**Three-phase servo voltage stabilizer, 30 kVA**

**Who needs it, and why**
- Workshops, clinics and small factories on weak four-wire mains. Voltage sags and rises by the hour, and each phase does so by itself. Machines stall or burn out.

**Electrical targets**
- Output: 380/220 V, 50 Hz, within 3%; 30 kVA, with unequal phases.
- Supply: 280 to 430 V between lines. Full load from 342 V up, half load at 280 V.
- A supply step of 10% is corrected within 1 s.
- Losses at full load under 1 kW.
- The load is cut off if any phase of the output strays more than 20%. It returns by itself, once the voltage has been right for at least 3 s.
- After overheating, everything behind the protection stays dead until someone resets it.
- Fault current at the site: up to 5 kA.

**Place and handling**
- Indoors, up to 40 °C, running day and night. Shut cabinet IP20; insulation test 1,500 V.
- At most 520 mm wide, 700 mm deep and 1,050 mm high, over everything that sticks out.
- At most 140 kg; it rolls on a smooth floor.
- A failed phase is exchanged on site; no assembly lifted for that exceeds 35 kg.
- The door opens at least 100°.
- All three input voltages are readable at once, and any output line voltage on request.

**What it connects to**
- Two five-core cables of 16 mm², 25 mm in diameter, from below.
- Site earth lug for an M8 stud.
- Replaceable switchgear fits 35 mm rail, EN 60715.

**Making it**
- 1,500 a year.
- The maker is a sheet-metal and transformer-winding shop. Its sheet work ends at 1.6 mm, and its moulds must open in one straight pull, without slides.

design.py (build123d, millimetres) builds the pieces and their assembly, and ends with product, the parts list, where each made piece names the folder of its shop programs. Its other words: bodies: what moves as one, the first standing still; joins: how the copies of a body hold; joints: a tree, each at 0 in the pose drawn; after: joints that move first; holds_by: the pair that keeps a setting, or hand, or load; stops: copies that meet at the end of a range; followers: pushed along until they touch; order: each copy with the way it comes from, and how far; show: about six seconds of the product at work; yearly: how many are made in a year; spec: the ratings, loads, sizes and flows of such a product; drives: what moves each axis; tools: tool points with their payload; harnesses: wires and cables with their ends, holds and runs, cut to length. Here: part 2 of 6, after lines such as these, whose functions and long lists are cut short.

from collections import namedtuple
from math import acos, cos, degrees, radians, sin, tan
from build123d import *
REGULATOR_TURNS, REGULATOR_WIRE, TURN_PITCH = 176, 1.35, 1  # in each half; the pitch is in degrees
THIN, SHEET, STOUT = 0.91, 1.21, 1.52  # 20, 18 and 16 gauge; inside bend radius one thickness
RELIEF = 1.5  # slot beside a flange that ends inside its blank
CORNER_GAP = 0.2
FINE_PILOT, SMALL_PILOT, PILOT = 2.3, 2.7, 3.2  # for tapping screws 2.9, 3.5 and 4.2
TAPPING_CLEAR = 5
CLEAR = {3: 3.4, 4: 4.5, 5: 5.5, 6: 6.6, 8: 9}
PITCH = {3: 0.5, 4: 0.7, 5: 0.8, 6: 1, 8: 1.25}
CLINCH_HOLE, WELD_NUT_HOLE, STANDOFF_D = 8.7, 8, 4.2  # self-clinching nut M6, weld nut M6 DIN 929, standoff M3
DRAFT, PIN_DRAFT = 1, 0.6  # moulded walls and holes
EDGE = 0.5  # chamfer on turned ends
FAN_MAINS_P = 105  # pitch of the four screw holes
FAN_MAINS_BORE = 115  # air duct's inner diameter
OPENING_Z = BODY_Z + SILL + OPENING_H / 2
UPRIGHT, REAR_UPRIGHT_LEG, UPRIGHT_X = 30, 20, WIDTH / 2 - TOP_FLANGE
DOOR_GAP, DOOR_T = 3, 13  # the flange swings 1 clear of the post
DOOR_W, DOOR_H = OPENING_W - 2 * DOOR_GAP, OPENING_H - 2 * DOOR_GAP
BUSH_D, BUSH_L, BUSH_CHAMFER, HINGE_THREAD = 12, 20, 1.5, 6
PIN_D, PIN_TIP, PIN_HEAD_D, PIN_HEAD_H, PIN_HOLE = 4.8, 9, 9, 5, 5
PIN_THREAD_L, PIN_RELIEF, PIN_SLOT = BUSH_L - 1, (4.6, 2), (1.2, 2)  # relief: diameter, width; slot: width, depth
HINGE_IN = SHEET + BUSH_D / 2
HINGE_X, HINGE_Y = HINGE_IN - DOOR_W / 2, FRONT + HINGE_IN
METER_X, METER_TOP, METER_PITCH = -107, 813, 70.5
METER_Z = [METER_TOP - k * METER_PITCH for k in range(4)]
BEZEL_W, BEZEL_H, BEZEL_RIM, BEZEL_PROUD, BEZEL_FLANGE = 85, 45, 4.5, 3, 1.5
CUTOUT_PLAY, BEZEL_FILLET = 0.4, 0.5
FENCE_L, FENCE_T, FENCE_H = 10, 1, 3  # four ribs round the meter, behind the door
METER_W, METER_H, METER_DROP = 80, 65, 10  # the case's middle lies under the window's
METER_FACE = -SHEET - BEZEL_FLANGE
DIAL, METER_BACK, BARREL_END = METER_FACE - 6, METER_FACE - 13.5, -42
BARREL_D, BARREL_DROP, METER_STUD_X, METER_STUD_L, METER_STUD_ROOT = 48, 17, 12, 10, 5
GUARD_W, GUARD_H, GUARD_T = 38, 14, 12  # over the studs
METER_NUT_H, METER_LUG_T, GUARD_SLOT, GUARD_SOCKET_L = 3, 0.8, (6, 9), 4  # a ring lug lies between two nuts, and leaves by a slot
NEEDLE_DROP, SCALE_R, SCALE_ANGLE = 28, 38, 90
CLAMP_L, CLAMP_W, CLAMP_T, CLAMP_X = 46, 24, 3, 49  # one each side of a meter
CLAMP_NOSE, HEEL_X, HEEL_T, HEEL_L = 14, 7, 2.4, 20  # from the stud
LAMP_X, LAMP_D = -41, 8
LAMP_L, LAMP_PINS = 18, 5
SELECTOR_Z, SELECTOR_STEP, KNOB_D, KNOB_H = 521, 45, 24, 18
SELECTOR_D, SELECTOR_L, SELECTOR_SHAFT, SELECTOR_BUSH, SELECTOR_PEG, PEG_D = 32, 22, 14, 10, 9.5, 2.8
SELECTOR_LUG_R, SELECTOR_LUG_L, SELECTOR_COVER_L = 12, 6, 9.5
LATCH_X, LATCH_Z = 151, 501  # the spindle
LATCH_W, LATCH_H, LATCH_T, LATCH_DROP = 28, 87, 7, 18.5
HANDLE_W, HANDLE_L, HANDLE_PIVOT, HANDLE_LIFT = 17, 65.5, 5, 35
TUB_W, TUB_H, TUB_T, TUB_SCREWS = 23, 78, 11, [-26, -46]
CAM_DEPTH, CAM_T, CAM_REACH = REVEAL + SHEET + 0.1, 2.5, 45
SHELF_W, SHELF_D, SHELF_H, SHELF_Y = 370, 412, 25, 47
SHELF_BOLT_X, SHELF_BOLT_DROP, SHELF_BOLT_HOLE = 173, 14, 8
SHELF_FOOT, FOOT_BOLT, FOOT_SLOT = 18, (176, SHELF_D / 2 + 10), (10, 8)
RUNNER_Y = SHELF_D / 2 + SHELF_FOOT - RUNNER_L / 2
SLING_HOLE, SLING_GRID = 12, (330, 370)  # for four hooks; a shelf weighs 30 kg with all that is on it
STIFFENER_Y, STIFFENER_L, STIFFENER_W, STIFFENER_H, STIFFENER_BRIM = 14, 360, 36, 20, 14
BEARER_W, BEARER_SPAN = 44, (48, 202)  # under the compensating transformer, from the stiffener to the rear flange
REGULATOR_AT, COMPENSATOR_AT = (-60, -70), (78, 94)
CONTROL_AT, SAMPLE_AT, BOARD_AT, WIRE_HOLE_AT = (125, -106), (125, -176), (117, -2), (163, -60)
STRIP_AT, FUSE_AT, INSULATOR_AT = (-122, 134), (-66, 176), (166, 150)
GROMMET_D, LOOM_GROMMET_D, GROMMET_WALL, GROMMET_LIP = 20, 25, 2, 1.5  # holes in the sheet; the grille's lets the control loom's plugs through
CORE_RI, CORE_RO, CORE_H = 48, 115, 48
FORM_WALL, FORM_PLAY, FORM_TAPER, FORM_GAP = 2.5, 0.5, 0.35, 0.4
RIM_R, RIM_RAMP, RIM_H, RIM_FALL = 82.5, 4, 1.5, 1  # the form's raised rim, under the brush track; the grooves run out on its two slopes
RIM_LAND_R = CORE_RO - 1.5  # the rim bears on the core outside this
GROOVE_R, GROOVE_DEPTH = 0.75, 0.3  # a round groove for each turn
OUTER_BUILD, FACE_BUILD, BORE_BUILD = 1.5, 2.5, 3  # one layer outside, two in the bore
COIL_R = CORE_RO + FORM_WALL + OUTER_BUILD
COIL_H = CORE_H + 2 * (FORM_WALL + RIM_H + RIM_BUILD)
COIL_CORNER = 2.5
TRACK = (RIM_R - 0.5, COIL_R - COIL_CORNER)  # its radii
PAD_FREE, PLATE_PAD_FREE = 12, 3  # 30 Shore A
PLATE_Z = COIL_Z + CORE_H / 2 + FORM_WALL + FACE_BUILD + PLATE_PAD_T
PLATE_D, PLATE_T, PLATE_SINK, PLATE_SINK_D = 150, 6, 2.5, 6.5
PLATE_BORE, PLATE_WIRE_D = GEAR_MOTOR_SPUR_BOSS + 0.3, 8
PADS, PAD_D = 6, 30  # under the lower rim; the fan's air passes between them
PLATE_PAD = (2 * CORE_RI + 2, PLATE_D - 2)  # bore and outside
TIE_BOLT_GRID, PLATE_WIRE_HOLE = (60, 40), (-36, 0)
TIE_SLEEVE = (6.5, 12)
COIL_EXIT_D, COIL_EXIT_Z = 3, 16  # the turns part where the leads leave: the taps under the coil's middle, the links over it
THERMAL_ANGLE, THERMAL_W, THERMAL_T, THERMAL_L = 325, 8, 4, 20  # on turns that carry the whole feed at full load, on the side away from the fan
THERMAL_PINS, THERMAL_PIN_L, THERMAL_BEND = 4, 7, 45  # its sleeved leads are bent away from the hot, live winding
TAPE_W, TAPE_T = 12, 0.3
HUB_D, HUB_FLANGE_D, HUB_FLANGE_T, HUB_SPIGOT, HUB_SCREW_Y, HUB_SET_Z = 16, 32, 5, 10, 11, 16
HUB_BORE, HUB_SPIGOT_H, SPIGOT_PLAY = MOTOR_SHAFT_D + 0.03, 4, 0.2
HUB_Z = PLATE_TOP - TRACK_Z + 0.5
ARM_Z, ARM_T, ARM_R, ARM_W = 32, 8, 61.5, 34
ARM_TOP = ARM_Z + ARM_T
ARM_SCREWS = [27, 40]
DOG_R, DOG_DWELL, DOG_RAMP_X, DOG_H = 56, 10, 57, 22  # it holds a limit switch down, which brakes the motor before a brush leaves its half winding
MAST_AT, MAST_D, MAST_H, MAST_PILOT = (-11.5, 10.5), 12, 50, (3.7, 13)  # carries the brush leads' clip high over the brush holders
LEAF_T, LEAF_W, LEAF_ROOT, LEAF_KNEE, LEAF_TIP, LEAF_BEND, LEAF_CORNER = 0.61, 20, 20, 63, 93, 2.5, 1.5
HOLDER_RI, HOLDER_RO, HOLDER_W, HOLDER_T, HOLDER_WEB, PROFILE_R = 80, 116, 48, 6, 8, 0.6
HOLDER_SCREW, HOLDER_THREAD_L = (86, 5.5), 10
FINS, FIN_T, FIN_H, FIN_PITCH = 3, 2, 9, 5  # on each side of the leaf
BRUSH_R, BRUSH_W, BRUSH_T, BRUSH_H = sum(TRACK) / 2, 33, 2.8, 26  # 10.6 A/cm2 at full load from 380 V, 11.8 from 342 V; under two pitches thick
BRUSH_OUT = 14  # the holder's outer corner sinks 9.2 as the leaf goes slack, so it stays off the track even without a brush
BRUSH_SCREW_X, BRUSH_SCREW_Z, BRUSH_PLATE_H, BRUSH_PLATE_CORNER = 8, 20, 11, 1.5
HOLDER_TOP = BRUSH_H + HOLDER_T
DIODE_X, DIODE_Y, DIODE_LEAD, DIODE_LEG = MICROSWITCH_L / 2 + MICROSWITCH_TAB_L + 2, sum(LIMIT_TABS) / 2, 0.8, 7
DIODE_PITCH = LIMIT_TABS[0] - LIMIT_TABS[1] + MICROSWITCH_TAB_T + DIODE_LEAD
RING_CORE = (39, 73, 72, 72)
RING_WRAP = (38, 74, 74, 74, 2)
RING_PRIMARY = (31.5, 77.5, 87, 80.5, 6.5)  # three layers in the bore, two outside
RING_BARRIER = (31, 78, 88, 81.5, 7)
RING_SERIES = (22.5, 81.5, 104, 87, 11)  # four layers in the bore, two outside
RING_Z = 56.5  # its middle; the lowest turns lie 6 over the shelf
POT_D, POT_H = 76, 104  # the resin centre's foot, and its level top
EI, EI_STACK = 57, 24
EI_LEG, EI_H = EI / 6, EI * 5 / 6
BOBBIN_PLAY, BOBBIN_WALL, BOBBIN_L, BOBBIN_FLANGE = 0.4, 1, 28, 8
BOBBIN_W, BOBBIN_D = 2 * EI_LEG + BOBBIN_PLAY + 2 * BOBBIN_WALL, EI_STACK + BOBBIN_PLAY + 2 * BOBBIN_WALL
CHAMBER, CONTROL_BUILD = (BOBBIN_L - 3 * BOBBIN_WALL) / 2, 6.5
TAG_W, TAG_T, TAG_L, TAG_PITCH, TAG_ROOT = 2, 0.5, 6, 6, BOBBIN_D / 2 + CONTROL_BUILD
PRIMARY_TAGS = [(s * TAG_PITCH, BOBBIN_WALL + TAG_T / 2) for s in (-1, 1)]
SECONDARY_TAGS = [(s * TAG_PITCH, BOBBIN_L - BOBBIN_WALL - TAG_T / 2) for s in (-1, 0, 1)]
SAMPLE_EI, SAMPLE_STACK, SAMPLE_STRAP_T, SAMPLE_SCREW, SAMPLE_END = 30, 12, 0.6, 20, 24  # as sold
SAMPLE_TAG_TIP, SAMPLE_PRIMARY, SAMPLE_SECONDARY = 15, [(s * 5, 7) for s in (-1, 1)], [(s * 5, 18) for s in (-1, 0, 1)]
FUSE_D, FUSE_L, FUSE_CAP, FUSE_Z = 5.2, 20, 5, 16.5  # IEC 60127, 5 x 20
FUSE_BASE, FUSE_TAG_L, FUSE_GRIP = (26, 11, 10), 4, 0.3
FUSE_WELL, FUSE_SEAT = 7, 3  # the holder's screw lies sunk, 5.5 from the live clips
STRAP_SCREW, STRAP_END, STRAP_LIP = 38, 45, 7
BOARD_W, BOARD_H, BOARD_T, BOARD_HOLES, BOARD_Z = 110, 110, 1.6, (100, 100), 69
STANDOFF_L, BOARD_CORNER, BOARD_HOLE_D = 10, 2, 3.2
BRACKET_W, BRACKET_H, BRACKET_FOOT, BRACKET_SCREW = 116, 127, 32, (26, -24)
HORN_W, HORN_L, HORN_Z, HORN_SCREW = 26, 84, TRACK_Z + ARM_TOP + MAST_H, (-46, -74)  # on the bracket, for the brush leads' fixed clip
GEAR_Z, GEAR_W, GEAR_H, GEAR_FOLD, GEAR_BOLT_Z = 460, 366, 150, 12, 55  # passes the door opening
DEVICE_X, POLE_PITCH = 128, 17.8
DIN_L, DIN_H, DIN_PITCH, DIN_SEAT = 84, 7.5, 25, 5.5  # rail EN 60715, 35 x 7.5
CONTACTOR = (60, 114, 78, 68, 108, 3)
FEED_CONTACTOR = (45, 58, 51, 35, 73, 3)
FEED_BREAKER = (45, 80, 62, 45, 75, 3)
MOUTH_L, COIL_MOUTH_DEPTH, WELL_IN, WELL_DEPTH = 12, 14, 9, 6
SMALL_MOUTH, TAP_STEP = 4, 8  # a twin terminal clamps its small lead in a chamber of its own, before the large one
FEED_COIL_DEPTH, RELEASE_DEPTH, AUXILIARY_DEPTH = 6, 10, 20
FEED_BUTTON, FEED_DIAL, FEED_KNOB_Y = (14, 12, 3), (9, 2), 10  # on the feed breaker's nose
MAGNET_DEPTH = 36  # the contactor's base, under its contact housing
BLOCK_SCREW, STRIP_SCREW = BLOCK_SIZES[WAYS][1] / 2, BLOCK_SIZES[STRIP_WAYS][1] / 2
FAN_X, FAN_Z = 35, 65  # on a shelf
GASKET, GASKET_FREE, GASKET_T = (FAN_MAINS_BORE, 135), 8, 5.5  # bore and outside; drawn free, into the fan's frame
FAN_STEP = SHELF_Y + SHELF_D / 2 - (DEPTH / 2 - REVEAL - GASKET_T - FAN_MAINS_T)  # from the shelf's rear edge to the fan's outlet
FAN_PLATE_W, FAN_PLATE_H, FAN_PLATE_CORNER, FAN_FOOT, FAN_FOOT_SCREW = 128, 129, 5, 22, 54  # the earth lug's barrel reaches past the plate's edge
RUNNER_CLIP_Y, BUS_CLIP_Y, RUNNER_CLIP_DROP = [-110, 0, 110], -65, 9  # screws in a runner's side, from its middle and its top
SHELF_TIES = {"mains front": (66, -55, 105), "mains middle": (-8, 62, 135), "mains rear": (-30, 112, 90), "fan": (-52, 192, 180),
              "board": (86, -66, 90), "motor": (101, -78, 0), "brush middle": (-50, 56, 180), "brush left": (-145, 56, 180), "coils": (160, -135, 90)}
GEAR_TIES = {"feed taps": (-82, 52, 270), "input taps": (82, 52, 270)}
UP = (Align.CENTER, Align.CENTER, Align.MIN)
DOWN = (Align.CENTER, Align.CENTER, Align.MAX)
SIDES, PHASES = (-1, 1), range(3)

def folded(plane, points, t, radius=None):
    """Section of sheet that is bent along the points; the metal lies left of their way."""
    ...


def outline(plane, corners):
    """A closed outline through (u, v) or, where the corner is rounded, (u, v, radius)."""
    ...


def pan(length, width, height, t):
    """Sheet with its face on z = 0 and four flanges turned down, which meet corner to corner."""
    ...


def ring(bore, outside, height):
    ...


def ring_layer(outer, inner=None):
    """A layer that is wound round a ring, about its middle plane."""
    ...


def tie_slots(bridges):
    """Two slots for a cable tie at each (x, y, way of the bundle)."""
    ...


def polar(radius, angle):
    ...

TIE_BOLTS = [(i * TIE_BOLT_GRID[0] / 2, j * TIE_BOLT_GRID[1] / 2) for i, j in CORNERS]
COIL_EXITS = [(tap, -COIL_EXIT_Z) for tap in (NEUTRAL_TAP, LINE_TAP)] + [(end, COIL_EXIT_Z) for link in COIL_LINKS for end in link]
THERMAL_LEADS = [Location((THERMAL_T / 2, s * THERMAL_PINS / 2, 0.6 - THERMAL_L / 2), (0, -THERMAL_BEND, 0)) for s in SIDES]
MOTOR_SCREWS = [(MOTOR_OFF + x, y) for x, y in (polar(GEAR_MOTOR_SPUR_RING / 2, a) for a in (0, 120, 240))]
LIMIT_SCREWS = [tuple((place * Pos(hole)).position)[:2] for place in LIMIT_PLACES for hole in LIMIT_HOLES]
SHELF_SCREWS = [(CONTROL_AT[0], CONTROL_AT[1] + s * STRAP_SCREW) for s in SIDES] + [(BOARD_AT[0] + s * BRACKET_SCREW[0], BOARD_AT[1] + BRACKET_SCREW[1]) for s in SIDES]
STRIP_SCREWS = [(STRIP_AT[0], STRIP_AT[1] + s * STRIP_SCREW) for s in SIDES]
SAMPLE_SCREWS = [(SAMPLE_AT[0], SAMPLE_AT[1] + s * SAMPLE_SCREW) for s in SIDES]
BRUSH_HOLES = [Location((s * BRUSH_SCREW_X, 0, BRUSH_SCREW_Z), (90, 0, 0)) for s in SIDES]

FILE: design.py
# ================================================================ door; its pieces have the door's face at z = 0 and y up
def make_door():
    blank = pan(DOOR_W, DOOR_H, DOOR_T, SHEET)
    with BuildPart() as door:
        add(blank)
        with BuildSketch(Plane((0, -OPENING_Z, 0))):
            with Locations(*[(METER_X, z) for z in METER_Z]):
                Rectangle(BEZEL_W + 2 * BEZEL_FILLET, BEZEL_H + 2 * BEZEL_FILLET)
            with Locations(*[(LAMP_X, z) for z in METER_Z[:3]]):
                Circle((LAMP_D + CUTOUT_PLAY) / 2)
            with Locations((METER_X, SELECTOR_Z)):
                Circle((SELECTOR_BUSH + CUTOUT_PLAY) / 2)
            with Locations((METER_X + SELECTOR_PEG, SELECTOR_Z)):
                Circle((PEG_D + CUTOUT_PLAY) / 2)
            with Locations((LATCH_X, LATCH_Z - LATCH_DROP)):
                Rectangle(TUB_W + CUTOUT_PLAY, TUB_H + CUTOUT_PLAY)
        extrude(amount=-SHEET, mode=Mode.SUBTRACT)
        with Locations(Location((HINGE_X, 0, -HINGE_IN), (90, 0, 0))):
            Hole(PIN_HOLE / 2)
    return door.part


def make_hinge_bush():
    """Tapped M6; the large chamfer clears the door's bends."""
    with BuildPart() as bush:
        Cylinder(BUSH_D / 2, BUSH_L, align=UP)
        chamfer(bush.edges().sort_by(Axis.Z)[0], BUSH_CHAMFER)
        chamfer(bush.edges().sort_by(Axis.Z)[-1], EDGE)
        Hole(HINGE_THREAD / 2)
    return bush.part


def make_hinge_pin():
    """Slotted screw M6 with a plain tip, which is the pivot; the head seats on z = 0."""
    with BuildPart() as pin:
        Cylinder(PIN_HEAD_D / 2, PIN_HEAD_H, align=UP)
        Cylinder(HINGE_THREAD / 2, PIN_THREAD_L, align=DOWN)
        chamfer(pin.edges().sort_by(Axis.Z)[0], (HINGE_THREAD - PIN_D) / 2)
        Cylinder(PIN_D / 2, BUSH_L + PIN_TIP, align=DOWN)
        ends = pin.edges().filter_by(GeomType.CIRCLE).sort_by(Axis.Z)
        chamfer([ends[0], ends[-1]], EDGE)
        with BuildSketch():  # thread relief
            Circle(HINGE_THREAD / 2)
            Circle(PIN_RELIEF[0] / 2, mode=Mode.SUBTRACT)
        extrude(amount=-PIN_RELIEF[1], mode=Mode.SUBTRACT)
        with Locations((0, 0, PIN_HEAD_H)):
            Box(PIN_HEAD_D, *PIN_SLOT, align=DOWN, mode=Mode.SUBTRACT)
    return pin.part


def make_meter_bezel():
    """Comes through the door from behind; its flange is gripped between door and meter, and four ribs on it locate the meter."""
    with BuildPart() as bezel:
        with BuildSketch(Plane.XY.offset(METER_FACE)):
            with Locations((0, -METER_DROP)):
                RectangleRounded(BEZEL_W + 4, METER_H + 4.5, 2)
        extrude(amount=BEZEL_FLANGE)
        with BuildSketch(Plane.XY.offset(-SHEET)):
            Rectangle(BEZEL_W, BEZEL_H)
        extrude(amount=SHEET + BEZEL_PROUD, taper=DRAFT)
        fillet(bezel.faces().filter_by(Plane.XY).sort_by(Axis.Z)[1].inner_wires()[0].edges(), BEZEL_FILLET)
        for z, rim in ((METER_FACE, BEZEL_RIM), (BEZEL_PROUD, 2)):  # bevelled window
            with BuildSketch(Plane.XY.offset(z)):
                RectangleRounded(BEZEL_W - 2 * rim, BEZEL_H - 2 * rim, 2 * BEZEL_FILLET)
        loft(mode=Mode.SUBTRACT)
        with BuildSketch(Plane((0, -METER_DROP, METER_FACE))):
            with GridLocations(0, METER_H + 2 * CUTOUT_PLAY + FENCE_T, 1, 2):
                SlotOverall(FENCE_L, FENCE_T)
            with Locations(*[(s * (METER_W / 2 + CUTOUT_PLAY + FENCE_T / 2), FENCE_L - METER_H / 2) for s in SIDES]):
                SlotOverall(FENCE_L, FENCE_T, rotation=90)
        fence = extrude(amount=-FENCE_H, taper=DRAFT)
        roots = fence.edges().group_by(Axis.Z)[-1]
        fillet([bezel.edges().sort_by_distance(root @ 0.5)[0] for root in roots], CUTOUT_PLAY)
    return bezel.part


def make_meter_clamp():
    """About its stud: the nose bears on the meter's back, z = 0, and the heel on the door."""
    with BuildPart() as clamp:
        with BuildSketch():
            with Locations((CLAMP_W / 2 - CLAMP_NOSE, 0)):
                SlotOverall(CLAMP_L, CLAMP_W, rotation=90)
        extrude(amount=-CLAMP_T, taper=DRAFT)
        fillet(clamp.edges().group_by(Axis.Z)[0], 1)
        with BuildSketch():
            with Locations((HEEL_X, 0)):
                SlotOverall(HEEL_L, HEEL_T, rotation=90)
        extrude(amount=-METER_BACK - SHEET, taper=DRAFT)
        fillet(clamp.faces().filter_by(Plane.XY).sort_by(Axis.Z)[1].inner_wires()[0].edges(), 0.8)
        Hole(CLEAR[4] / 2)
    return clamp.part


def make_meter_case():
    with BuildPart() as case:
        with Locations((0, -METER_DROP, DIAL)):
            Box(METER_W, METER_H, DIAL - METER_BACK, align=DOWN)
        with Locations((0, -BARREL_DROP, METER_BACK)):
            Cylinder(BARREL_D / 2, METER_BACK - BARREL_END, align=DOWN)
        with BuildSketch(Plane((0, -NEEDLE_DROP, DIAL))):  # the scale's ticks
            for count, length in ((21, 2.5), (5, 5)):
                with PolarLocations(SCALE_R, count, 90 - SCALE_ANGLE / 2, SCALE_ANGLE, endpoint=True):
                    Rectangle(length, 0.5, align=(Align.MIN, Align.CENTER))
        extrude(amount=-0.3, mode=Mode.SUBTRACT)
        with Locations((0, -NEEDLE_DROP, DIAL)):
            Hole(1.05, 6)
        with Locations(*[(s * METER_STUD_X, -BARREL_DROP, BARREL_END) for s in SIDES]):
            Hole(2, METER_STUD_ROOT)
    return case.part


def make_meter_cover():
    with BuildPart() as cover:
        with Locations((0, -METER_DROP, DIAL)):
            Box(METER_W, METER_H, METER_FACE - DIAL, align=UP)
            Box(METER_W - 3, METER_H - 3, METER_FACE - DIAL - 1.5, align=UP, mode=Mode.SUBTRACT)
    return cover.part


def make_meter_needle():
    with BuildPart() as needle:
        with Locations(Location((0, -NEEDLE_DROP, DIAL + 2), (0, 0, 90 + SCALE_ANGLE / 2))):
            Cylinder(1, 7.95, align=DOWN)
            Box(SCALE_R + 2, 0.6, 0.4, align=(Align.MIN, Align.CENTER, Align.MAX))
    return needle.part


def make_meter_terminals():
    with BuildPart() as studs:
        with Locations(*[(s * METER_STUD_X, -BARREL_DROP, BARREL_END + METER_STUD_ROOT) for s in SIDES]):
            Cylinder(2, METER_STUD_ROOT + METER_STUD_L, align=DOWN)
        with BuildSketch(Plane.XY.offset(BARREL_END), Plane.XY.offset(BARREL_END - METER_NUT_H - METER_LUG_T)):
            with Locations(*[(s * METER_STUD_X, -BARREL_DROP) for s in SIDES]):
                RegularPolygon(3.5, 6, major_radius=False)
        extrude(amount=-METER_NUT_H)
    return studs.part


def make_meter_guard():
    with BuildPart() as guard:
        with Locations((0, -BARREL_DROP, BARREL_END)):
            Box(GUARD_W, GUARD_H, GUARD_T, align=DOWN)
            Box(GUARD_W - 2, GUARD_H - 2, GUARD_T - 1, align=DOWN, mode=Mode.SUBTRACT)
            with GridLocations(2 * METER_STUD_X, 0, 2, 1):
                Box(GUARD_SLOT[0], GUARD_H, GUARD_SLOT[1], align=DOWN, mode=Mode.SUBTRACT)
        with BuildSketch(Plane.XY.offset(BARREL_END - GUARD_T + 1)):  # two sockets, by which it is pushed on the studs
            with Locations(*[(s * METER_STUD_X, -BARREL_DROP) for s in SIDES]):
                Circle(3)
                Circle(2, mode=Mode.SUBTRACT)
        extrude(amount=GUARD_SOCKET_L)
    return guard.part


def make_lamp_holder():
    with BuildPart() as holder:
        Cylinder(LAMP_D / 2 + 0.75, 1.2, align=UP)
        chamfer(holder.edges().group_by(Axis.Z)[-1], 0.5)
        Cylinder(LAMP_D / 2, LAMP_L, align=DOWN)
        Hole(3.5, 2)
        with Locations(*[(s * LAMP_PINS / 2, 0, -LAMP_L) for s in SIDES]):
            Cylinder(0.65, 6, align=DOWN)
    return holder.part


def make_lamp_lens():
    with BuildPart() as lens:
        with Locations((0, 0, -2)):
            Cylinder(3.47, 6.5, align=UP)
        fillet(lens.edges().group_by(Axis.Z)[-1], 3)
    return lens.part


def panel_nut(thread, flats, height):
    with BuildPart() as nut:
        with BuildSketch():
            RegularPolygon(flats / 2, 6, major_radius=False)
            Circle(thread / 2, mode=Mode.SUBTRACT)
        extrude(amount=height)
    return nut.part


def make_selector_body():
    with BuildPart() as body:
        with Locations((0, 0, -SHEET)):
            Cylinder(SELECTOR_D / 2, SELECTOR_L, align=DOWN)
            Cylinder(SELECTOR_BUSH / 2, 5, align=UP)
            with Locations((SELECTOR_PEG, 0)):
                Cylinder(PEG_D / 2, 1.1, align=UP)
        with Locations((0, 0, -SHEET - SELECTOR_L)):
            with PolarLocations(SELECTOR_LUG_R, 8):
                Box(0.8, 3, SELECTOR_LUG_L, align=DOWN)  # solder lugs
        Hole(3.05, 8)
    return body.part


def make_selector_cover():
    """Over the live lugs, with a hole for each wire."""
    with BuildPart() as cover:
        with Locations((0, 0, -SHEET - SELECTOR_L)):
            Cylinder(SELECTOR_D / 2, SELECTOR_COVER_L, align=DOWN)
            Hole(SELECTOR_D / 2 - 1, SELECTOR_COVER_L - 1)
            with PolarLocations(SELECTOR_LUG_R, 8):
                Hole(1.5)
    return cover.part


def make_selector_shaft():
    with BuildPart() as shaft:
        with Locations((0, 0, SELECTOR_SHAFT)):
            Cylinder(3, SELECTOR_SHAFT + 7.9, align=DOWN)
            with Locations((0, 4.5)):
                Box(6, 6, 9, align=DOWN, mode=Mode.SUBTRACT)
    return shaft.part


def make_selector_knob():
    shaft = make_selector_shaft()
    grip = outline(Plane.XY.offset(6), [(-3.2, -15, 2), (3.2, -15, 2), (4.5, 0), (4, 11.8, 2), (-4, 11.8, 2), (-4.5, 0)])
    with BuildPart() as knob:
        with Locations((0, 0, 0.8)):
            Cylinder(KNOB_D / 2, 7, align=UP)
        fillet(knob.edges().group_by(Axis.Z)[-1], 1.5)
        extrude(grip, amount=KNOB_H - 6)
        chamfer(knob.edges().group_by(Axis.Z)[-1], 0.8)
        Hole(9, 4.5)  # covers the nut
        add(shaft, mode=Mode.SUBTRACT)
    return knob.part


def make_latch_housing():
    with BuildPart() as housing:
        with Locations((0, -LATCH_DROP)):
            Box(LATCH_W, LATCH_H, LATCH_T, align=UP)
            chamfer(housing.edges().group_by(Axis.Z)[-1], 1)
            Box(TUB_W, TUB_H, TUB_T, align=DOWN)
        Cylinder(8, CAM_DEPTH - 0.1, align=DOWN)
        with Locations((0, 0, 1.5)):  # the handle's recess
            Box(HANDLE_W + 0.6, LATCH_H, LATCH_T, align=(Align.CENTER, Align.MAX, Align.MIN), mode=Mode.SUBTRACT)
        with Locations((0, 0, LATCH_T)):
            Hole(12.2, LATCH_T - 0.4)
        Hole(5.1)
        with Locations(*[(0, y, -TUB_T) for y in TUB_SCREWS]):
            Hole(2, 8)
    return housing.part


def make_latch_spindle():
    with BuildPart() as spindle:
        with Locations((0, 0, 0.5)):
            Cylinder(12, LATCH_T - 0.5, align=UP)
            Cylinder(5, CAM_DEPTH + 0.5, align=DOWN)
        with Locations((0, 0, 1.5)):  # fork for the handle
            Cylinder(HANDLE_W / 2 + 1.2, LATCH_T, align=UP, mode=Mode.SUBTRACT)
            Box(HANDLE_W + 0.2, LATCH_W, LATCH_T, align=(Align.CENTER, Align.MAX, Align.MIN), mode=Mode.SUBTRACT)
        with Locations(Location((0, 0, HANDLE_PIVOT), (0, 90, 0))):
            Cylinder(1.5, HANDLE_W + 4)
        with Locations((0, 0, -CAM_DEPTH)):
            Box(7, 7, CAM_T - 0.1, align=DOWN)
            Hole(2.5, 9)
    return spindle.part


def make_latch_handle():
    nose = outline(Plane.YZ, [(0, 2), (HANDLE_W / 2, 2), (HANDLE_W / 2, 7)])
    with BuildPart() as handle:
        with BuildSketch(Plane.XY.offset(2)):
            with Locations((0, (HANDLE_W / 2 - HANDLE_L) / 2)):
                SlotOverall(HANDLE_L + HANDLE_W / 2, HANDLE_W, rotation=90)
        extrude(amount=6)
        chamfer(handle.edges().group_by(Axis.Z)[-1], 0.6)
        extrude(nose, amount=HANDLE_W, both=True, mode=Mode.SUBTRACT)
        with Locations(Location((0, 0, HANDLE_PIVOT), (0, 90, 0))):
            Hole(1.55)
    return handle.part


def make_latch_cam():
    with BuildPart() as cam:
        with BuildSketch(Plane.XY.offset(-CAM_DEPTH)):
            with Locations(((CAM_REACH - 9) / 2, 0)):
                RectangleRounded(CAM_REACH + 9, 18, 5)
            Rectangle(7.1, 7.1, mode=Mode.SUBTRACT)
        extrude(amount=-CAM_T)
        chamfer(cam.faces().sort_by(Axis.Z)[-1].outer_wire().edges(), 1)  # leads in behind the post's lip
    return cam.part


def make_latch_bracket():
    half, back = TUB_W / 2 + 4, -TUB_T - 1.5
    with BuildPart() as bracket:
        extrude(folded(Plane.XZ.offset(-sum(TUB_SCREWS) / 2), [(-half, -SHEET), (-half, back), (half, back), (half, -SHEET)], 1.5), amount=17, both=True)
        with Locations(*[(0, y) for y in TUB_SCREWS]):
            Hole(CLEAR[4] / 2)
    return bracket.part


# ================================================================ shelf and regulator
def make_shelf():
    """A pan whose rear flange is turned out again as a foot."""
    blank, rear = pan(SHELF_W, SHELF_D, SHELF_H, SHEET), SHELF_D / 2 - SHEET
    holes = [(GROMMET_D, [REGULATOR_AT, WIRE_HOLE_AT]), (CLEAR[8], [COMPENSATOR_AT]), (CLEAR[6], [INSULATOR_AT]), (PILOT, [*SHELF_SCREWS, *STRIP_SCREWS]),
             (SMALL_PILOT, [FUSE_AT]), (FINE_PILOT, SAMPLE_SCREWS), (CLINCH_HOLE, [Vector(REGULATOR_AT) + bolt for bolt in TIE_BOLTS])]
    with BuildPart() as shelf:
        add(blank)
        with Locations((0, rear, -SHELF_H)):
            Box(SHELF_W, SHEET, 2 * SHEET + RELIEF, align=(Align.CENTER, Align.MIN, Align.MIN), mode=Mode.SUBTRACT)
        foot = [(rear, -SHELF_H / 2), (rear, -SHELF_H), (SHELF_D / 2 + SHELF_FOOT, -SHELF_H)]
        extrude(folded(Plane.YZ, foot, SHEET), amount=SHELF_W / 2 - 2 * SHEET - CORNER_GAP, both=True)
        with BuildSketch(Plane.XY.offset(-SHELF_H)):
            with Locations(*[(s * FOOT_BOLT[0], FOOT_BOLT[1]) for s in SIDES]):
                SlotOverall(*FOOT_SLOT, rotation=90)
        extrude(amount=SHEET, mode=Mode.SUBTRACT)
        for diameter, places in holes:
            with Locations(*places):
                Hole(diameter / 2)
        with GridLocations(*SLING_GRID, 2, 2):
            Hole(SLING_HOLE / 2)
        with Locations(*[Location((s * SHELF_BOLT_X, -SHELF_D / 2, -SHELF_BOLT_DROP), (90, 0, 0)) for s in SIDES]):
            Hole(CLINCH_HOLE / 2, SHEET)
        with Locations(*[Location((0, RUNNER_Y + y, -SHELF_BOLT_DROP), (0, 90, 0)) for y in RUNNER_CLIP_Y[:2]]):
            Hole(PILOT / 2)
        extrude(tie_slots(SHELF_TIES), amount=-SHEET, mode=Mode.SUBTRACT)
        with Locations(*[Location((FAN_X + s * FAN_FOOT_SCREW, SHELF_D / 2, -SHELF_BOLT_DROP), (-90, 0, 0)) for s in SIDES]):
            Hole(PILOT / 2, SHEET)
    return shelf.part


def make_shelf_stiffener():
    """Hat section, spot welded under the shelf between the two rings."""
    a, b = STIFFENER_W / 2, STIFFENER_W / 2 + STIFFENER_BRIM
    with BuildPart() as stiffener:
        extrude(folded(Plane.YZ, [(b, 0), (a, 0), (a, -STIFFENER_H), (-a, -STIFFENER_H), (-a, 0), (-b, 0)], THIN), amount=STIFFENER_L / 2, both=True)
    return stiffener.part


def make_ring_bearer():
    """Channel, spot welded by its web under the shelf; the compensating transformer's bolt passes through it on the z axis."""
    half, (front, rear) = BEARER_W / 2, BEARER_SPAN
    with BuildPart() as bearer:
        path = [(half, -STIFFENER_H), (half, 0), (-half, 0), (-half, -STIFFENER_H)]
        extrude(folded(Plane.XZ.offset(COMPENSATOR_AT[1] - front), path, STOUT), amount=rear - front, dir=(0, 1, 0))
        Hole(CLEAR[8] / 2)
    return bearer.part


def make_regulator_core():
    return ring_layer((CORE_RI, CORE_RO, CORE_H, CORE_H))


def form_crown(wall=FORM_WALL):
    """The end form's top, from the outside to the bore."""
    top = CORE_H / 2 + FORM_WALL
    return [(CORE_RO + wall, top + RIM_H - RIM_FALL, 1), (CORE_RO, top + RIM_H), (RIM_R, top + RIM_H), (RIM_R - RIM_RAMP, top, 3), (CORE_RI - wall, top, 1.5)]


def make_end_form():
    """Caps one half of the core, whose middle plane is z = 0. Grooves across its rim space the turns under the brush."""
    r0, r1, tip = CORE_RI - FORM_PLAY, CORE_RO + FORM_PLAY, FORM_GAP / 2
    relief = [(r, CORE_H / 2 + z, 1) for r, z in ((RIM_R - RIM_RAMP, 0), (RIM_R, RIM_H), (RIM_LAND_R - RIM_H, RIM_H), (RIM_LAND_R, 0))]  # keeps the wall even
    section = [*form_crown(FORM_WALL - FORM_TAPER), (CORE_RI - FORM_WALL, tip), (r0 - FORM_TAPER, tip), (r0, CORE_H / 2, FORM_PLAY), *relief,
               (r1, CORE_H / 2, FORM_PLAY), (r1 + FORM_TAPER, tip), (CORE_RO + FORM_WALL, tip)]
    with BuildPart() as form:
        revolve(outline(Plane.XZ, section), axis=Axis.Z)
        with PolarLocations(0, 360 // TURN_PITCH, TURN_PITCH / 2):
            with Locations(Location((RIM_R - RIM_RAMP, 0, CORE_H / 2 + FORM_WALL + RIM_H - GROOVE_DEPTH + GROOVE_R), (0, 90, 180))):
                Cylinder(GROOVE_R, COIL_R - RIM_R + RIM_RAMP, align=UP, mode=Mode.SUBTRACT)
    return form.part


def make_regulator_winding():
    """Two half windings of opposite hand, with a resin-filled gap of four pitches at the front and the back; on the upper rim each turn has a bare flat."""
    face = CORE_H / 2 + FORM_WALL + FACE_BUILD
    crown = [(COIL_R, COIL_H / 2, COIL_CORNER), (TRACK[0], COIL_H / 2), (RIM_R - RIM_RAMP, face), (CORE_RI - FORM_WALL - BORE_BUILD, face, 4)]
    with BuildPart() as winding:
        for upper, mode in ((crown, Mode.ADD), (form_crown(), Mode.SUBTRACT)):
            lower = [(r, -z, *corner) for r, z, *corner in reversed(upper)]
            revolve(outline(Plane.XZ, upper + lower), axis=Axis.Z, mode=mode)
        with Locations(*[Rot(0, 0, angle) * Location((COIL_R, 0, z), (0, 90, 0)) for angle, z in COIL_EXITS]):
            Hole(COIL_EXIT_D / 2, 2 * OUTER_BUILD)
    return winding.part


def make_regulator_pad():
    with BuildPart() as pad:
        Cylinder(PAD_D / 2, PAD_FREE, align=UP)
    return pad.part

def make_plate_pad():
    return ring(*PLATE_PAD, PLATE_PAD_FREE)


def make_tie_sleeve():
    return ring(*TIE_SLEEVE, PLATE_Z)


def make_motor_plate():
    """Clamps the coil to the shelf, and carries the motor under it and the limit switches on it."""
    with BuildPart() as plate:
        Cylinder(PLATE_D / 2, PLATE_T, align=UP)
        Hole(PLATE_BORE / 2)
        with Locations(*[(x, y, PLATE_T) for x, y in MOTOR_SCREWS]):
            CounterBoreHole(CLEAR[3] / 2, PLATE_SINK_D / 2, PLATE_SINK)
        with Locations(*TIE_BOLTS):
            Hole(CLEAR[6] / 2)
        with Locations(*LIMIT_SCREWS):
            Hole(1.5)  # M3
        with Locations(PLATE_WIRE_HOLE):
            Hole(PLATE_WIRE_D / 2)
    return plate.part


def make_thermal_switch():
    """Its back, x = 0, lies on the coil."""
    with BuildPart() as switch:
        with Locations((THERMAL_T / 2, 0)):
            Box(THERMAL_T, THERMAL_W, THERMAL_L)
        with Locations(*THERMAL_LEADS):
            Cylinder(0.7, THERMAL_PIN_L, align=DOWN)
    return switch.part


def coil_tape(coil_r):
    """One turn round a coil and over its thermal switch."""
    with BuildPart() as tape:
        with BuildSketch():
            for grown, mode in ((TAPE_T, Mode.ADD), (0, Mode.SUBTRACT)):
                radius, corner = coil_r + grown, Vector(coil_r + THERMAL_T + grown, THERMAL_W / 2)
                leaves = corner.get_angle(Vector(1, 0)) + degrees(acos(radius / corner.length))
                with BuildLine():
                    CenterArc((0, 0), radius, leaves, 360 - 2 * leaves)
                    Polyline(polar(radius, -leaves), (corner.X, -corner.Y), corner, polar(radius, leaves))
                make_face(mode=mode)
        extrude(amount=TAPE_W / 2, both=True)
    return tape.part


# ================================================================ brush drive; the turning pieces have the track at z = 0
def make_arm_shaft():
    """Hollow shaft on the motor's D shaft, with a flange and a spigot for the arm."""
    with BuildPart() as shaft:
        with Locations((0, 0, ARM_Z)):
            Cylinder(HUB_D / 2, ARM_Z - HUB_Z, align=DOWN)
            Cylinder(HUB_FLANGE_D / 2, HUB_FLANGE_T, align=DOWN)
            Cylinder((HUB_SPIGOT - SPIGOT_PLAY) / 2, HUB_SPIGOT_H, align=UP)
        ends = shaft.edges().filter_by(GeomType.CIRCLE).sort_by(Axis.Z)
        chamfer([ends[0], ends[-1], *ends.group_by(SortBy.RADIUS)[-1]], EDGE)
        Hole(HUB_BORE / 2, ARM_TOP)  # reamed
        with Locations(*[(0, s * HUB_SCREW_Y, ARM_Z) for s in SIDES]):
            Hole(2, HUB_FLANGE_T)  # M4
        with Locations(Location((-HUB_D / 2, 0, HUB_SET_Z), (0, 90, 0))):
            Hole(2, HUB_D / 2)  # M4
    return shaft.part


def make_brush_arm():
    """Insulating beam; the dog under one end works the limit switches, and the mast on it holds the leads."""
    with BuildPart() as arm:
        with BuildSketch(Plane.XY.offset(ARM_Z)) as beam:
            Circle(ARM_R)
            Rectangle(3 * ARM_R, ARM_W, mode=Mode.INTERSECT)
        extrude(amount=ARM_T, taper=DRAFT)
        with BuildSketch(Plane.XY.offset(ARM_Z)):  # a dwell between two ramps
            with BuildLine():
                dwell = CenterArc((0, 0), DOG_R, -DOG_DWELL, 2 * DOG_DWELL)
                Polyline(dwell @ 1, (DOG_RAMP_X, ARM_W / 2), (2 * ARM_R, ARM_W), (2 * ARM_R, -ARM_W), (DOG_RAMP_X, -ARM_W / 2), dwell @ 0)
            make_face()
            add(beam.sketch_local, mode=Mode.INTERSECT)
        extrude(amount=-DOG_H, taper=DRAFT)
        with BuildSketch(Plane.XY.offset(ARM_TOP)):
            with Locations(MAST_AT):
                Circle(MAST_D / 2)
        extrude(amount=MAST_H, taper=DRAFT)
        with BuildSketch(Plane.XY.offset(ARM_TOP + MAST_H)):
            with Locations(MAST_AT):
                Circle(MAST_PILOT[0] / 2)
        extrude(amount=-MAST_PILOT[1], taper=PIN_DRAFT, mode=Mode.SUBTRACT)
        with BuildSketch(Plane.XY.offset(ARM_Z)):
            Circle(HUB_SPIGOT / 2)
        extrude(amount=HUB_SPIGOT_H + 0.5, taper=PIN_DRAFT, mode=Mode.SUBTRACT)
        with BuildSketch(Plane.XY.offset(ARM_Z)):
            with Locations(*[(0, s * HUB_SCREW_Y) for s in SIDES], *[(s * r, 0) for s in SIDES for r in ARM_SCREWS]):
                Circle(CLEAR[4] / 2)
        extrude(amount=ARM_T, taper=-PIN_DRAFT, mode=Mode.SUBTRACT)
    return arm.part


def make_brush_spring():
    """Cranked leaf, drawn as it sits; with the holder's weight it presses a new brush on the track with 4.9 N, and one that has worn by 2.5 with 3.1 N."""
    path = [(LEAF_ROOT, ARM_TOP), (LEAF_KNEE, ARM_TOP), (LEAF_KNEE + ARM_TOP - HOLDER_TOP, HOLDER_TOP), (LEAF_TIP, HOLDER_TOP)]
    with BuildPart() as leaf:
        extrude(folded(Plane.XZ, path, LEAF_T, LEAF_BEND), amount=LEAF_W / 2, both=True)
        chamfer(leaf.edges().filter_by(Axis.Z), LEAF_CORNER)
        with Locations(*[(r, 0) for r in ARM_SCREWS], *[(HOLDER_SCREW[0], s * HOLDER_SCREW[1]) for s in SIDES]):
            Hole(CLEAR[4] / 2)
    return leaf.part


def holder_profile():
    with BuildSketch(Plane.YZ.offset(HOLDER_RI)) as profile:
        with Locations((0, BRUSH_H)):
            Rectangle(HOLDER_W, HOLDER_T, align=UP[1:])
        with Locations((BRUSH_T / 2, BRUSH_H)):
            Rectangle(HOLDER_WEB, BRUSH_H - BRUSH_OUT, align=(Align.MIN, Align.MAX))
        with Locations(*[(s * ((HOLDER_W - FIN_T) / 2 - k * FIN_PITCH), HOLDER_TOP) for s in SIDES for k in range(FINS)]):
            Rectangle(FIN_T, FIN_H, align=UP[1:])
        fillet(profile.vertices().sort_by_distance((BRUSH_T / 2, BRUSH_H, 0))[1:], PROFILE_R)  # all but the brush's seat
    return profile.sketch


def make_brush_holder():
    """A slice of finned profile; the brush is clamped flat on the web under it."""
    with BuildPart() as holder:
        extrude(holder_profile(), amount=HOLDER_RO - HOLDER_RI)
        with Locations(*[(HOLDER_SCREW[0], s * HOLDER_SCREW[1], HOLDER_TOP) for s in SIDES]):
            CounterBoreHole((4 - PITCH[4]) / 2, 2, HOLDER_THREAD_L)  # M4
        with Locations((BRUSH_R, 0)):
            with Locations(*BRUSH_HOLES):
                Hole(1.5)  # M3
    return holder.part


def make_carbon_brush():
    """A parallel blade, which spans two turns however far it is worn."""
    with BuildPart() as brush:
        Box(BRUSH_W, BRUSH_T, BRUSH_H, align=UP)
        with Locations(*BRUSH_HOLES):
            Hole(CLEAR[3] / 2)
    return brush.part


def make_brush_plate():
    """Spreads the force of the two screws over the brush, to 5 MPa."""
    with BuildPart() as plate:
        with BuildSketch():
            RectangleRounded(BRUSH_W, BRUSH_PLATE_H, BRUSH_PLATE_CORNER)
            with GridLocations(2 * BRUSH_SCREW_X, 0, 2, 1):
                Circle(CLEAR[3] / 2, mode=Mode.SUBTRACT)
        extrude(amount=STOUT)
    return plate.part


def make_limit_diode():
    """Two to a switch, with their anodes on its normally open tab. One ends on the normally closed tab and lets the motor run back; the other brakes it."""
    with BuildPart() as diode:
        with Locations((DIODE_X, DIODE_Y)):
            Cylinder(1.35, 5.2, rotation=(90, 0, 0))
            Box(DIODE_LEAD, DIODE_PITCH + DIODE_LEAD, DIODE_LEAD)
            with GridLocations(0, DIODE_PITCH, 1, 2):
                Box(DIODE_LEG, DIODE_LEAD, DIODE_LEAD, align=(Align.MAX, Align.CENTER, Align.CENTER))
    return diode.part


# ================================================================ compensating transformer
def make_compensator_core():
    return ring_layer(RING_CORE)


def make_core_wrap():
    return ring_layer(RING_WRAP, RING_CORE)


def make_primary_winding():
    return ring_layer(RING_PRIMARY, RING_WRAP)


def make_winding_barrier():
    return ring_layer(RING_BARRIER, RING_PRIMARY)


def make_series_winding():
    return ring_layer(RING_SERIES, RING_BARRIER)


def make_potted_centre():
    """Resin that fills the ring's bore and grips both its shoulders. Its foot stands on the shelf, z = 0, so that no turn bears the bolt's force."""
    wound_ring = ring_layer(RING_SERIES)
    with BuildPart() as centre:
        Cylinder(POT_D / 2, POT_H, align=UP)
        with Locations((0, 0, RING_Z)):
            add(wound_ring, mode=Mode.SUBTRACT)
        Hole(CLEAR[8] / 2)
    return centre.part


# ================================================================ control transformer, fuse and board
def make_e_stack():
    """EI core 57, legs down; it stands on the I stack, whose underside is z = 0."""
    with BuildPart() as stack:
        with Locations((0, 0, EI_LEG)):
            Box(EI, EI_STACK, EI_H - EI_LEG, align=UP)
            with GridLocations(3 * EI_LEG, 0, 2, 1):
                Box(EI_LEG, EI_STACK, EI / 2, align=UP, mode=Mode.SUBTRACT)
    return stack.part


def make_i_stack():
    with BuildPart() as stack:
        Box(EI, EI_STACK, EI_LEG, align=UP)
    return stack.part


def make_bobbin():
    """Two chambers, for EI core 57."""
    with BuildPart() as bobbin:
        Box(BOBBIN_W, BOBBIN_D, BOBBIN_L, align=UP)
        fillet(bobbin.edges().filter_by(Axis.Z), BOBBIN_WALL)
        with Locations(*[(0, 0, k * (CHAMBER + BOBBIN_WALL)) for k in range(3)]):
            Box(BOBBIN_W + 2 * BOBBIN_FLANGE, BOBBIN_D + 2 * BOBBIN_FLANGE, BOBBIN_WALL, align=UP)
        Box(BOBBIN_W - 2 * BOBBIN_WALL, BOBBIN_D - 2 * BOBBIN_WALL, BOBBIN_L, align=UP, mode=Mode.SUBTRACT)
    return bobbin.part


def make_bobbin_tags():
    with BuildPart() as tags:
        with Locations(*[(x, TAG_ROOT + TAG_L / 2, z) for x, z in PRIMARY_TAGS + SECONDARY_TAGS]):
            Box(TAG_W, TAG_L, TAG_T)
    return tags.part


def control_coil():
    with BuildPart() as coil:
        with BuildSketch():
            RectangleRounded(BOBBIN_W + 2 * CONTROL_BUILD, BOBBIN_D + 2 * CONTROL_BUILD, BOBBIN_WALL + CONTROL_BUILD)
            RectangleRounded(BOBBIN_W, BOBBIN_D, BOBBIN_WALL, mode=Mode.SUBTRACT)
        extrude(amount=CHAMBER)
    return coil.part


def make_control_primary():
    return control_coil()


def make_control_secondary():
    return control_coil()


def make_core_strap():
    """Hat over the core, with a lip down each face of the stack."""
    half, side, lip = EI / 2 + 1, EI_STACK / 2 + 1, EI_H - STRAP_LIP
    with BuildPart() as strap:
        extrude(folded(Plane.XZ, [(-STRAP_END, 0), (-half, 0), (-half, EI_H), (half, EI_H), (half, 0), (STRAP_END, 0)], THIN), amount=EI_STACK / 2, both=True)
        extrude(folded(Plane.YZ, [(-side, lip), (-side, EI_H), (side, EI_H), (side, lip)], THIN), amount=2 * EI_LEG, both=True)
        with GridLocations(2 * STRAP_SCREW, 0, 2, 1):
            Hole(TAPPING_CLEAR / 2)
    return strap.part


def make_sample_core():
    """EI core 30 in its foot strap."""
    leg = SAMPLE_EI / 6
    with BuildPart() as core:
        Box(SAMPLE_EI + 2 * SAMPLE_STRAP_T, SAMPLE_STACK, 5 * leg + SAMPLE_STRAP_T, align=UP)
        fillet(core.edges().filter_by(Axis.Y).group_by(Axis.Z)[-1], 2 * SAMPLE_STRAP_T)
        Box(2 * SAMPLE_END, SAMPLE_STACK, SAMPLE_STRAP_T, align=UP)
        with Locations((0, 0, leg)):
            Box(4 * leg, SAMPLE_STACK, 3 * leg, align=UP, mode=Mode.SUBTRACT)
        with GridLocations(2 * SAMPLE_SCREW, 0, 2, 1):
            Hole(CLEAR[3] / 2)
    return core.part


def make_sample_coil():
    """Its taped bobbin, with five solder tags."""
    leg = SAMPLE_EI / 6
    with BuildPart() as coil:
        with BuildSketch(Plane.XY.offset(leg)):
            RectangleRounded(4 * leg, SAMPLE_STACK + 2 * leg, 3)
        extrude(amount=3 * leg)
        with Locations(*[(x, SAMPLE_TAG_TIP - TAG_L / 2, z) for x, z in SAMPLE_PRIMARY + SAMPLE_SECONDARY]):
            Box(TAG_W, TAG_L, TAG_T)
    return coil.part


def make_fuse_holder():
    with BuildPart() as holder:
        Box(*FUSE_BASE, align=UP)
        with Locations((0, 0, FUSE_BASE[2])):
            CounterBoreHole(1.9, FUSE_WELL / 2, FUSE_BASE[2] - FUSE_SEAT)
    return holder.part


def make_fuse_clips():
    """Two spring clips, drawn free, each with an end stop and a solder tag."""
    with BuildPart() as clips:
        with Locations((FUSE_L / 2 - FUSE_CAP, 0, FUSE_BASE[2])):
            Box(FUSE_CAP + 1.2, FUSE_D + 0.8, FUSE_Z - FUSE_BASE[2] + 1.5, align=(Align.MIN, Align.CENTER, Align.MIN))
        with Locations((FUSE_BASE[0] / 2, 0, FUSE_BASE[2])):
            Box(2 * FUSE_TAG_L, TAG_W, TAG_T, align=UP)
        mirror(about=Plane.YZ)
        with Locations((0, 0, FUSE_Z)):
            Cylinder((FUSE_D - FUSE_GRIP) / 2, FUSE_L + 1.2, rotation=(0, 90, 0), mode=Mode.SUBTRACT)
            Box(FUSE_L + 1.2, FUSE_D - 1, FUSE_Z - FUSE_BASE[2] - TAG_T, align=DOWN, mode=Mode.SUBTRACT)
    return clips.part


def make_control_fuse():
    with BuildPart() as fuse:
        Cylinder(FUSE_D / 2 - 0.2, FUSE_L, rotation=(0, 90, 0))
        with GridLocations(FUSE_L - FUSE_CAP, 0, 2, 1):
            Cylinder(FUSE_D / 2, FUSE_CAP, rotation=(0, 90, 0))
    return fuse.part


def make_board_bracket():
    """Its back is y = 0; the foot points to the door, and so does the horn at its top left."""
    with BuildPart() as bracket:
        extrude(folded(Plane.YZ, [(-BRACKET_FOOT, 0), (0, 0), (0, BRACKET_H)], SHEET), amount=BRACKET_W / 2, both=True)
        extrude(folded(Plane.YZ.offset(-BRACKET_W / 2), [(0, BRACKET_H), (0, HORN_Z), (-HORN_L, HORN_Z)], SHEET), amount=HORN_W, dir=(1, 0, 0))
        with Locations((*HORN_SCREW, HORN_Z)):
            Hole(PILOT / 2, SHEET)
        with BuildSketch(Plane.XZ):
            with Locations((0, BOARD_Z)):
                RectangleRounded(BOARD_HOLES[0] - 20, BOARD_HOLES[1] - 20, 5)
                with GridLocations(*BOARD_HOLES, 2, 2):
                    Circle(STANDOFF_D / 2)
        extrude(amount=SHEET, mode=Mode.SUBTRACT)
        with Locations(*[(s * BRACKET_SCREW[0], BRACKET_SCREW[1], SHEET) for s in SIDES]):
            Hole(TAPPING_CLEAR / 2, SHEET)
    return bracket.part


def make_control_board():
    with BuildPart() as board:
        with BuildSketch():
            RectangleRounded(BOARD_W, BOARD_H, BOARD_CORNER)
            with GridLocations(*BOARD_HOLES, 2, 2):
                Circle(BOARD_HOLE_D / 2, mode=Mode.SUBTRACT)
        extrude(amount=BOARD_T)
    return board.part


# ================================================================ cooling
def make_fan_bracket():
    """Screwed to the shelf's rear flange, y = 0; it steps forward over the shelf, z = 0, and the fan hangs on its back."""
    with BuildPart() as bracket:
        extrude(folded(Plane.YZ, [(-FAN_STEP - SHEET, FAN_PLATE_H), (-FAN_STEP - SHEET, 0), (0, 0), (0, -FAN_FOOT)], SHEET), amount=FAN_PLATE_W / 2, both=True)
        fillet(bracket.edges().filter_by(Axis.Y).group_by(SortBy.LENGTH)[0], FAN_PLATE_CORNER)
        with BuildSketch(Plane.XZ.offset(FAN_STEP)):
            with Locations((0, FAN_Z)):
                Circle(FAN_MAINS_BORE / 2)
                with GridLocations(FAN_MAINS_P, FAN_MAINS_P, 2, 2):
                    Circle(CLEAR[4] / 2)
        extrude(amount=SHEET, mode=Mode.SUBTRACT)
        with Locations(*[Location((s * FAN_FOOT_SCREW, 0, -SHELF_BOLT_DROP), (90, 0, 0)) for s in SIDES]):
            Hole(TAPPING_CLEAR / 2)
    return bracket.part


def make_fan_gasket():
    """Between fan and rear panel, so that no warm air is drawn back."""
    return ring(*GASKET, GASKET_FREE)


# ================================================================ switchgear; its pieces have z toward the door and y up
def make_switchgear_plate():
    half = GEAR_H / 2
    with BuildPart() as plate:
        extrude(folded(Plane.YZ, [(half, -GEAR_FOLD), (half, 0), (-half, 0), (-half, -GEAR_FOLD)], SHEET), amount=UPRIGHT_X - UPRIGHT - 2, both=True)
        Box(GEAR_W, GEAR_H - 8, SHEET, align=DOWN)
        with GridLocations(2 * SHELF_BOLT_X, 2 * GEAR_BOLT_Z, 2, 2):
            Hole(CLEAR[6] / 2)
        with Locations(*[(s * x, 0) for s in SIDES for x in (BLOCK_SCREW, DEVICE_X - DIN_PITCH, DEVICE_X + DIN_PITCH)]):
            Hole(PILOT / 2)
        extrude(tie_slots(GEAR_TIES), amount=-SHEET, mode=Mode.SUBTRACT)
    return plate.part


def din_rail(length):
    """Hat rail EN 60715, 35 x 7.5, slotted."""
    lip = DIN_H - 1
    with BuildPart() as rail:
        extrude(folded(Plane.YZ, [(-17.5, lip), (-13.5, lip), (-13.5, 0), (13.5, 0), (13.5, lip), (17.5, lip)], 1, 0.8), amount=length / 2, both=True)
        with BuildSketch():
            with GridLocations(DIN_PITCH, 0, round(length / DIN_PITCH), 1):
                SlotOverall(15, 5.3)
        extrude(amount=1, mode=Mode.SUBTRACT)
    return rail.part


def mouth_depth(device):
    return 0.55 * device[2]


def pole_pitch(device):
    return min(POLE_PITCH, device[0] / device[5])


def tap_chambers(device):
    """The second chamber of each of a device's twin terminals."""
    return [(pole * pole_pitch(device), end * device[1] / 2, mouth_depth(device) + TAP_STEP) for pole in (-1, 0, 1) for end in SIDES]


def control_mouths(device, end, depth):
    """The two terminals of a coil or an auxiliary contact, between the poles."""
    return [(s * pole_pitch(device) / 2, end * device[1] / 2, depth) for s in SIDES]


COIL_MOUTHS = control_mouths(CONTACTOR, -1, COIL_MOUTH_DEPTH)
FEED_COIL_MOUTHS, RELEASE_MOUTHS = control_mouths(FEED_CONTACTOR, 1, FEED_COIL_DEPTH), control_mouths(FEED_BREAKER, -1, RELEASE_DEPTH)
AUXILIARY_MOUTHS = [control_mouths(FEED_BREAKER, end, AUXILIARY_DEPTH)[0] for end in SIDES]


def rail_device(device, small_mouths=()):
    """A case with a foot for rail EN 60715, whose face is z = 0, and a wire mouth and screw well at each end of each pole."""
    width, height, shoulder, nose, depth, poles = device
    with BuildPart() as case:
        Box(width, height, shoulder, align=UP)
        Box(width, nose, depth, align=UP)
        Box(width, height, DIN_SEAT, align=DOWN)
        Box(width, 32, DIN_SEAT, align=DOWN, mode=Mode.SUBTRACT)
        Box(width, 35.2, 1.2, align=DOWN, mode=Mode.SUBTRACT)
        if poles:
            pitch = pole_pitch(device)
            mouth_w = min(9, pitch - 2)
            with Locations((0, 0, mouth_depth(device))):
                with GridLocations(pitch, height, poles, 2):
                    Box(mouth_w, 2 * MOUTH_L, 8, mode=Mode.SUBTRACT)
            with Locations((0, 0, shoulder)):
                with GridLocations(pitch, height - 2 * WELL_IN, poles, 2):
                    Hole(mouth_w / 2 - 1, WELL_DEPTH)
        if small_mouths:
            with Locations(*small_mouths):
                Box(SMALL_MOUTH, 2 * MOUTH_L, SMALL_MOUTH, mode=Mode.SUBTRACT)
    return case.part


def clamp_screws(device):
    """The heads in a rail device's screw wells."""
    _, height, shoulder, _, _, poles = device
    with BuildPart() as heads:
        with GridLocations(pole_pitch(device), height - 2 * WELL_IN, poles, 2):
            with Locations((0, 0, shoulder - WELL_DEPTH)):
                Cylinder(3.3, WELL_DEPTH - 2, align=UP)
            with Locations(*[Location((0, 0, shoulder - 2), (0, 0, a)) for a in (0, 90)]):
                Box(4.5, 1, 4, mode=Mode.SUBTRACT)
    return heads.part


def make_contactor_base():
    blank = rail_device(CONTACTOR, COIL_MOUTHS)
    with BuildPart() as base:
        add(blank)
        split(bisect_by=Plane.XY.offset(MAGNET_DEPTH), keep=Keep.BOTTOM)
    return base.part


def make_contactor_head():
    blank = rail_device(CONTACTOR, tap_chambers(CONTACTOR))
    with BuildPart() as head:
        add(blank)
        split(bisect_by=Plane.XY.offset(MAGNET_DEPTH))
        with GridLocations(POLE_PITCH, CONTACTOR[1], 2, 2):  # creepage slots between the poles
            Box(2, 4 * WELL_IN, CONTACTOR[2], align=UP, mode=Mode.SUBTRACT)
        with Locations((0, 0, CONTACTOR[4])):  # window of the contact carrier
            Box(24, 10, 6, mode=Mode.SUBTRACT)
    return head.part


def make_feed_breaker():
    """Its on and off buttons and its dial are on the nose."""
    blank = rail_device(FEED_BREAKER, tap_chambers(FEED_BREAKER) + RELEASE_MOUTHS + AUXILIARY_MOUTHS)
    with BuildPart() as breaker:
        add(blank)
        with Locations((0, -FEED_KNOB_Y, FEED_BREAKER[4])):
            with GridLocations(FEED_BREAKER[0] / 2, 0, 2, 1):
                Box(*FEED_BUTTON, align=UP)  # one with the case
        with Locations((0, FEED_KNOB_Y, FEED_BREAKER[4])):
            Cylinder(FEED_DIAL[0] / 2, FEED_DIAL[1], align=UP)
    return breaker.part
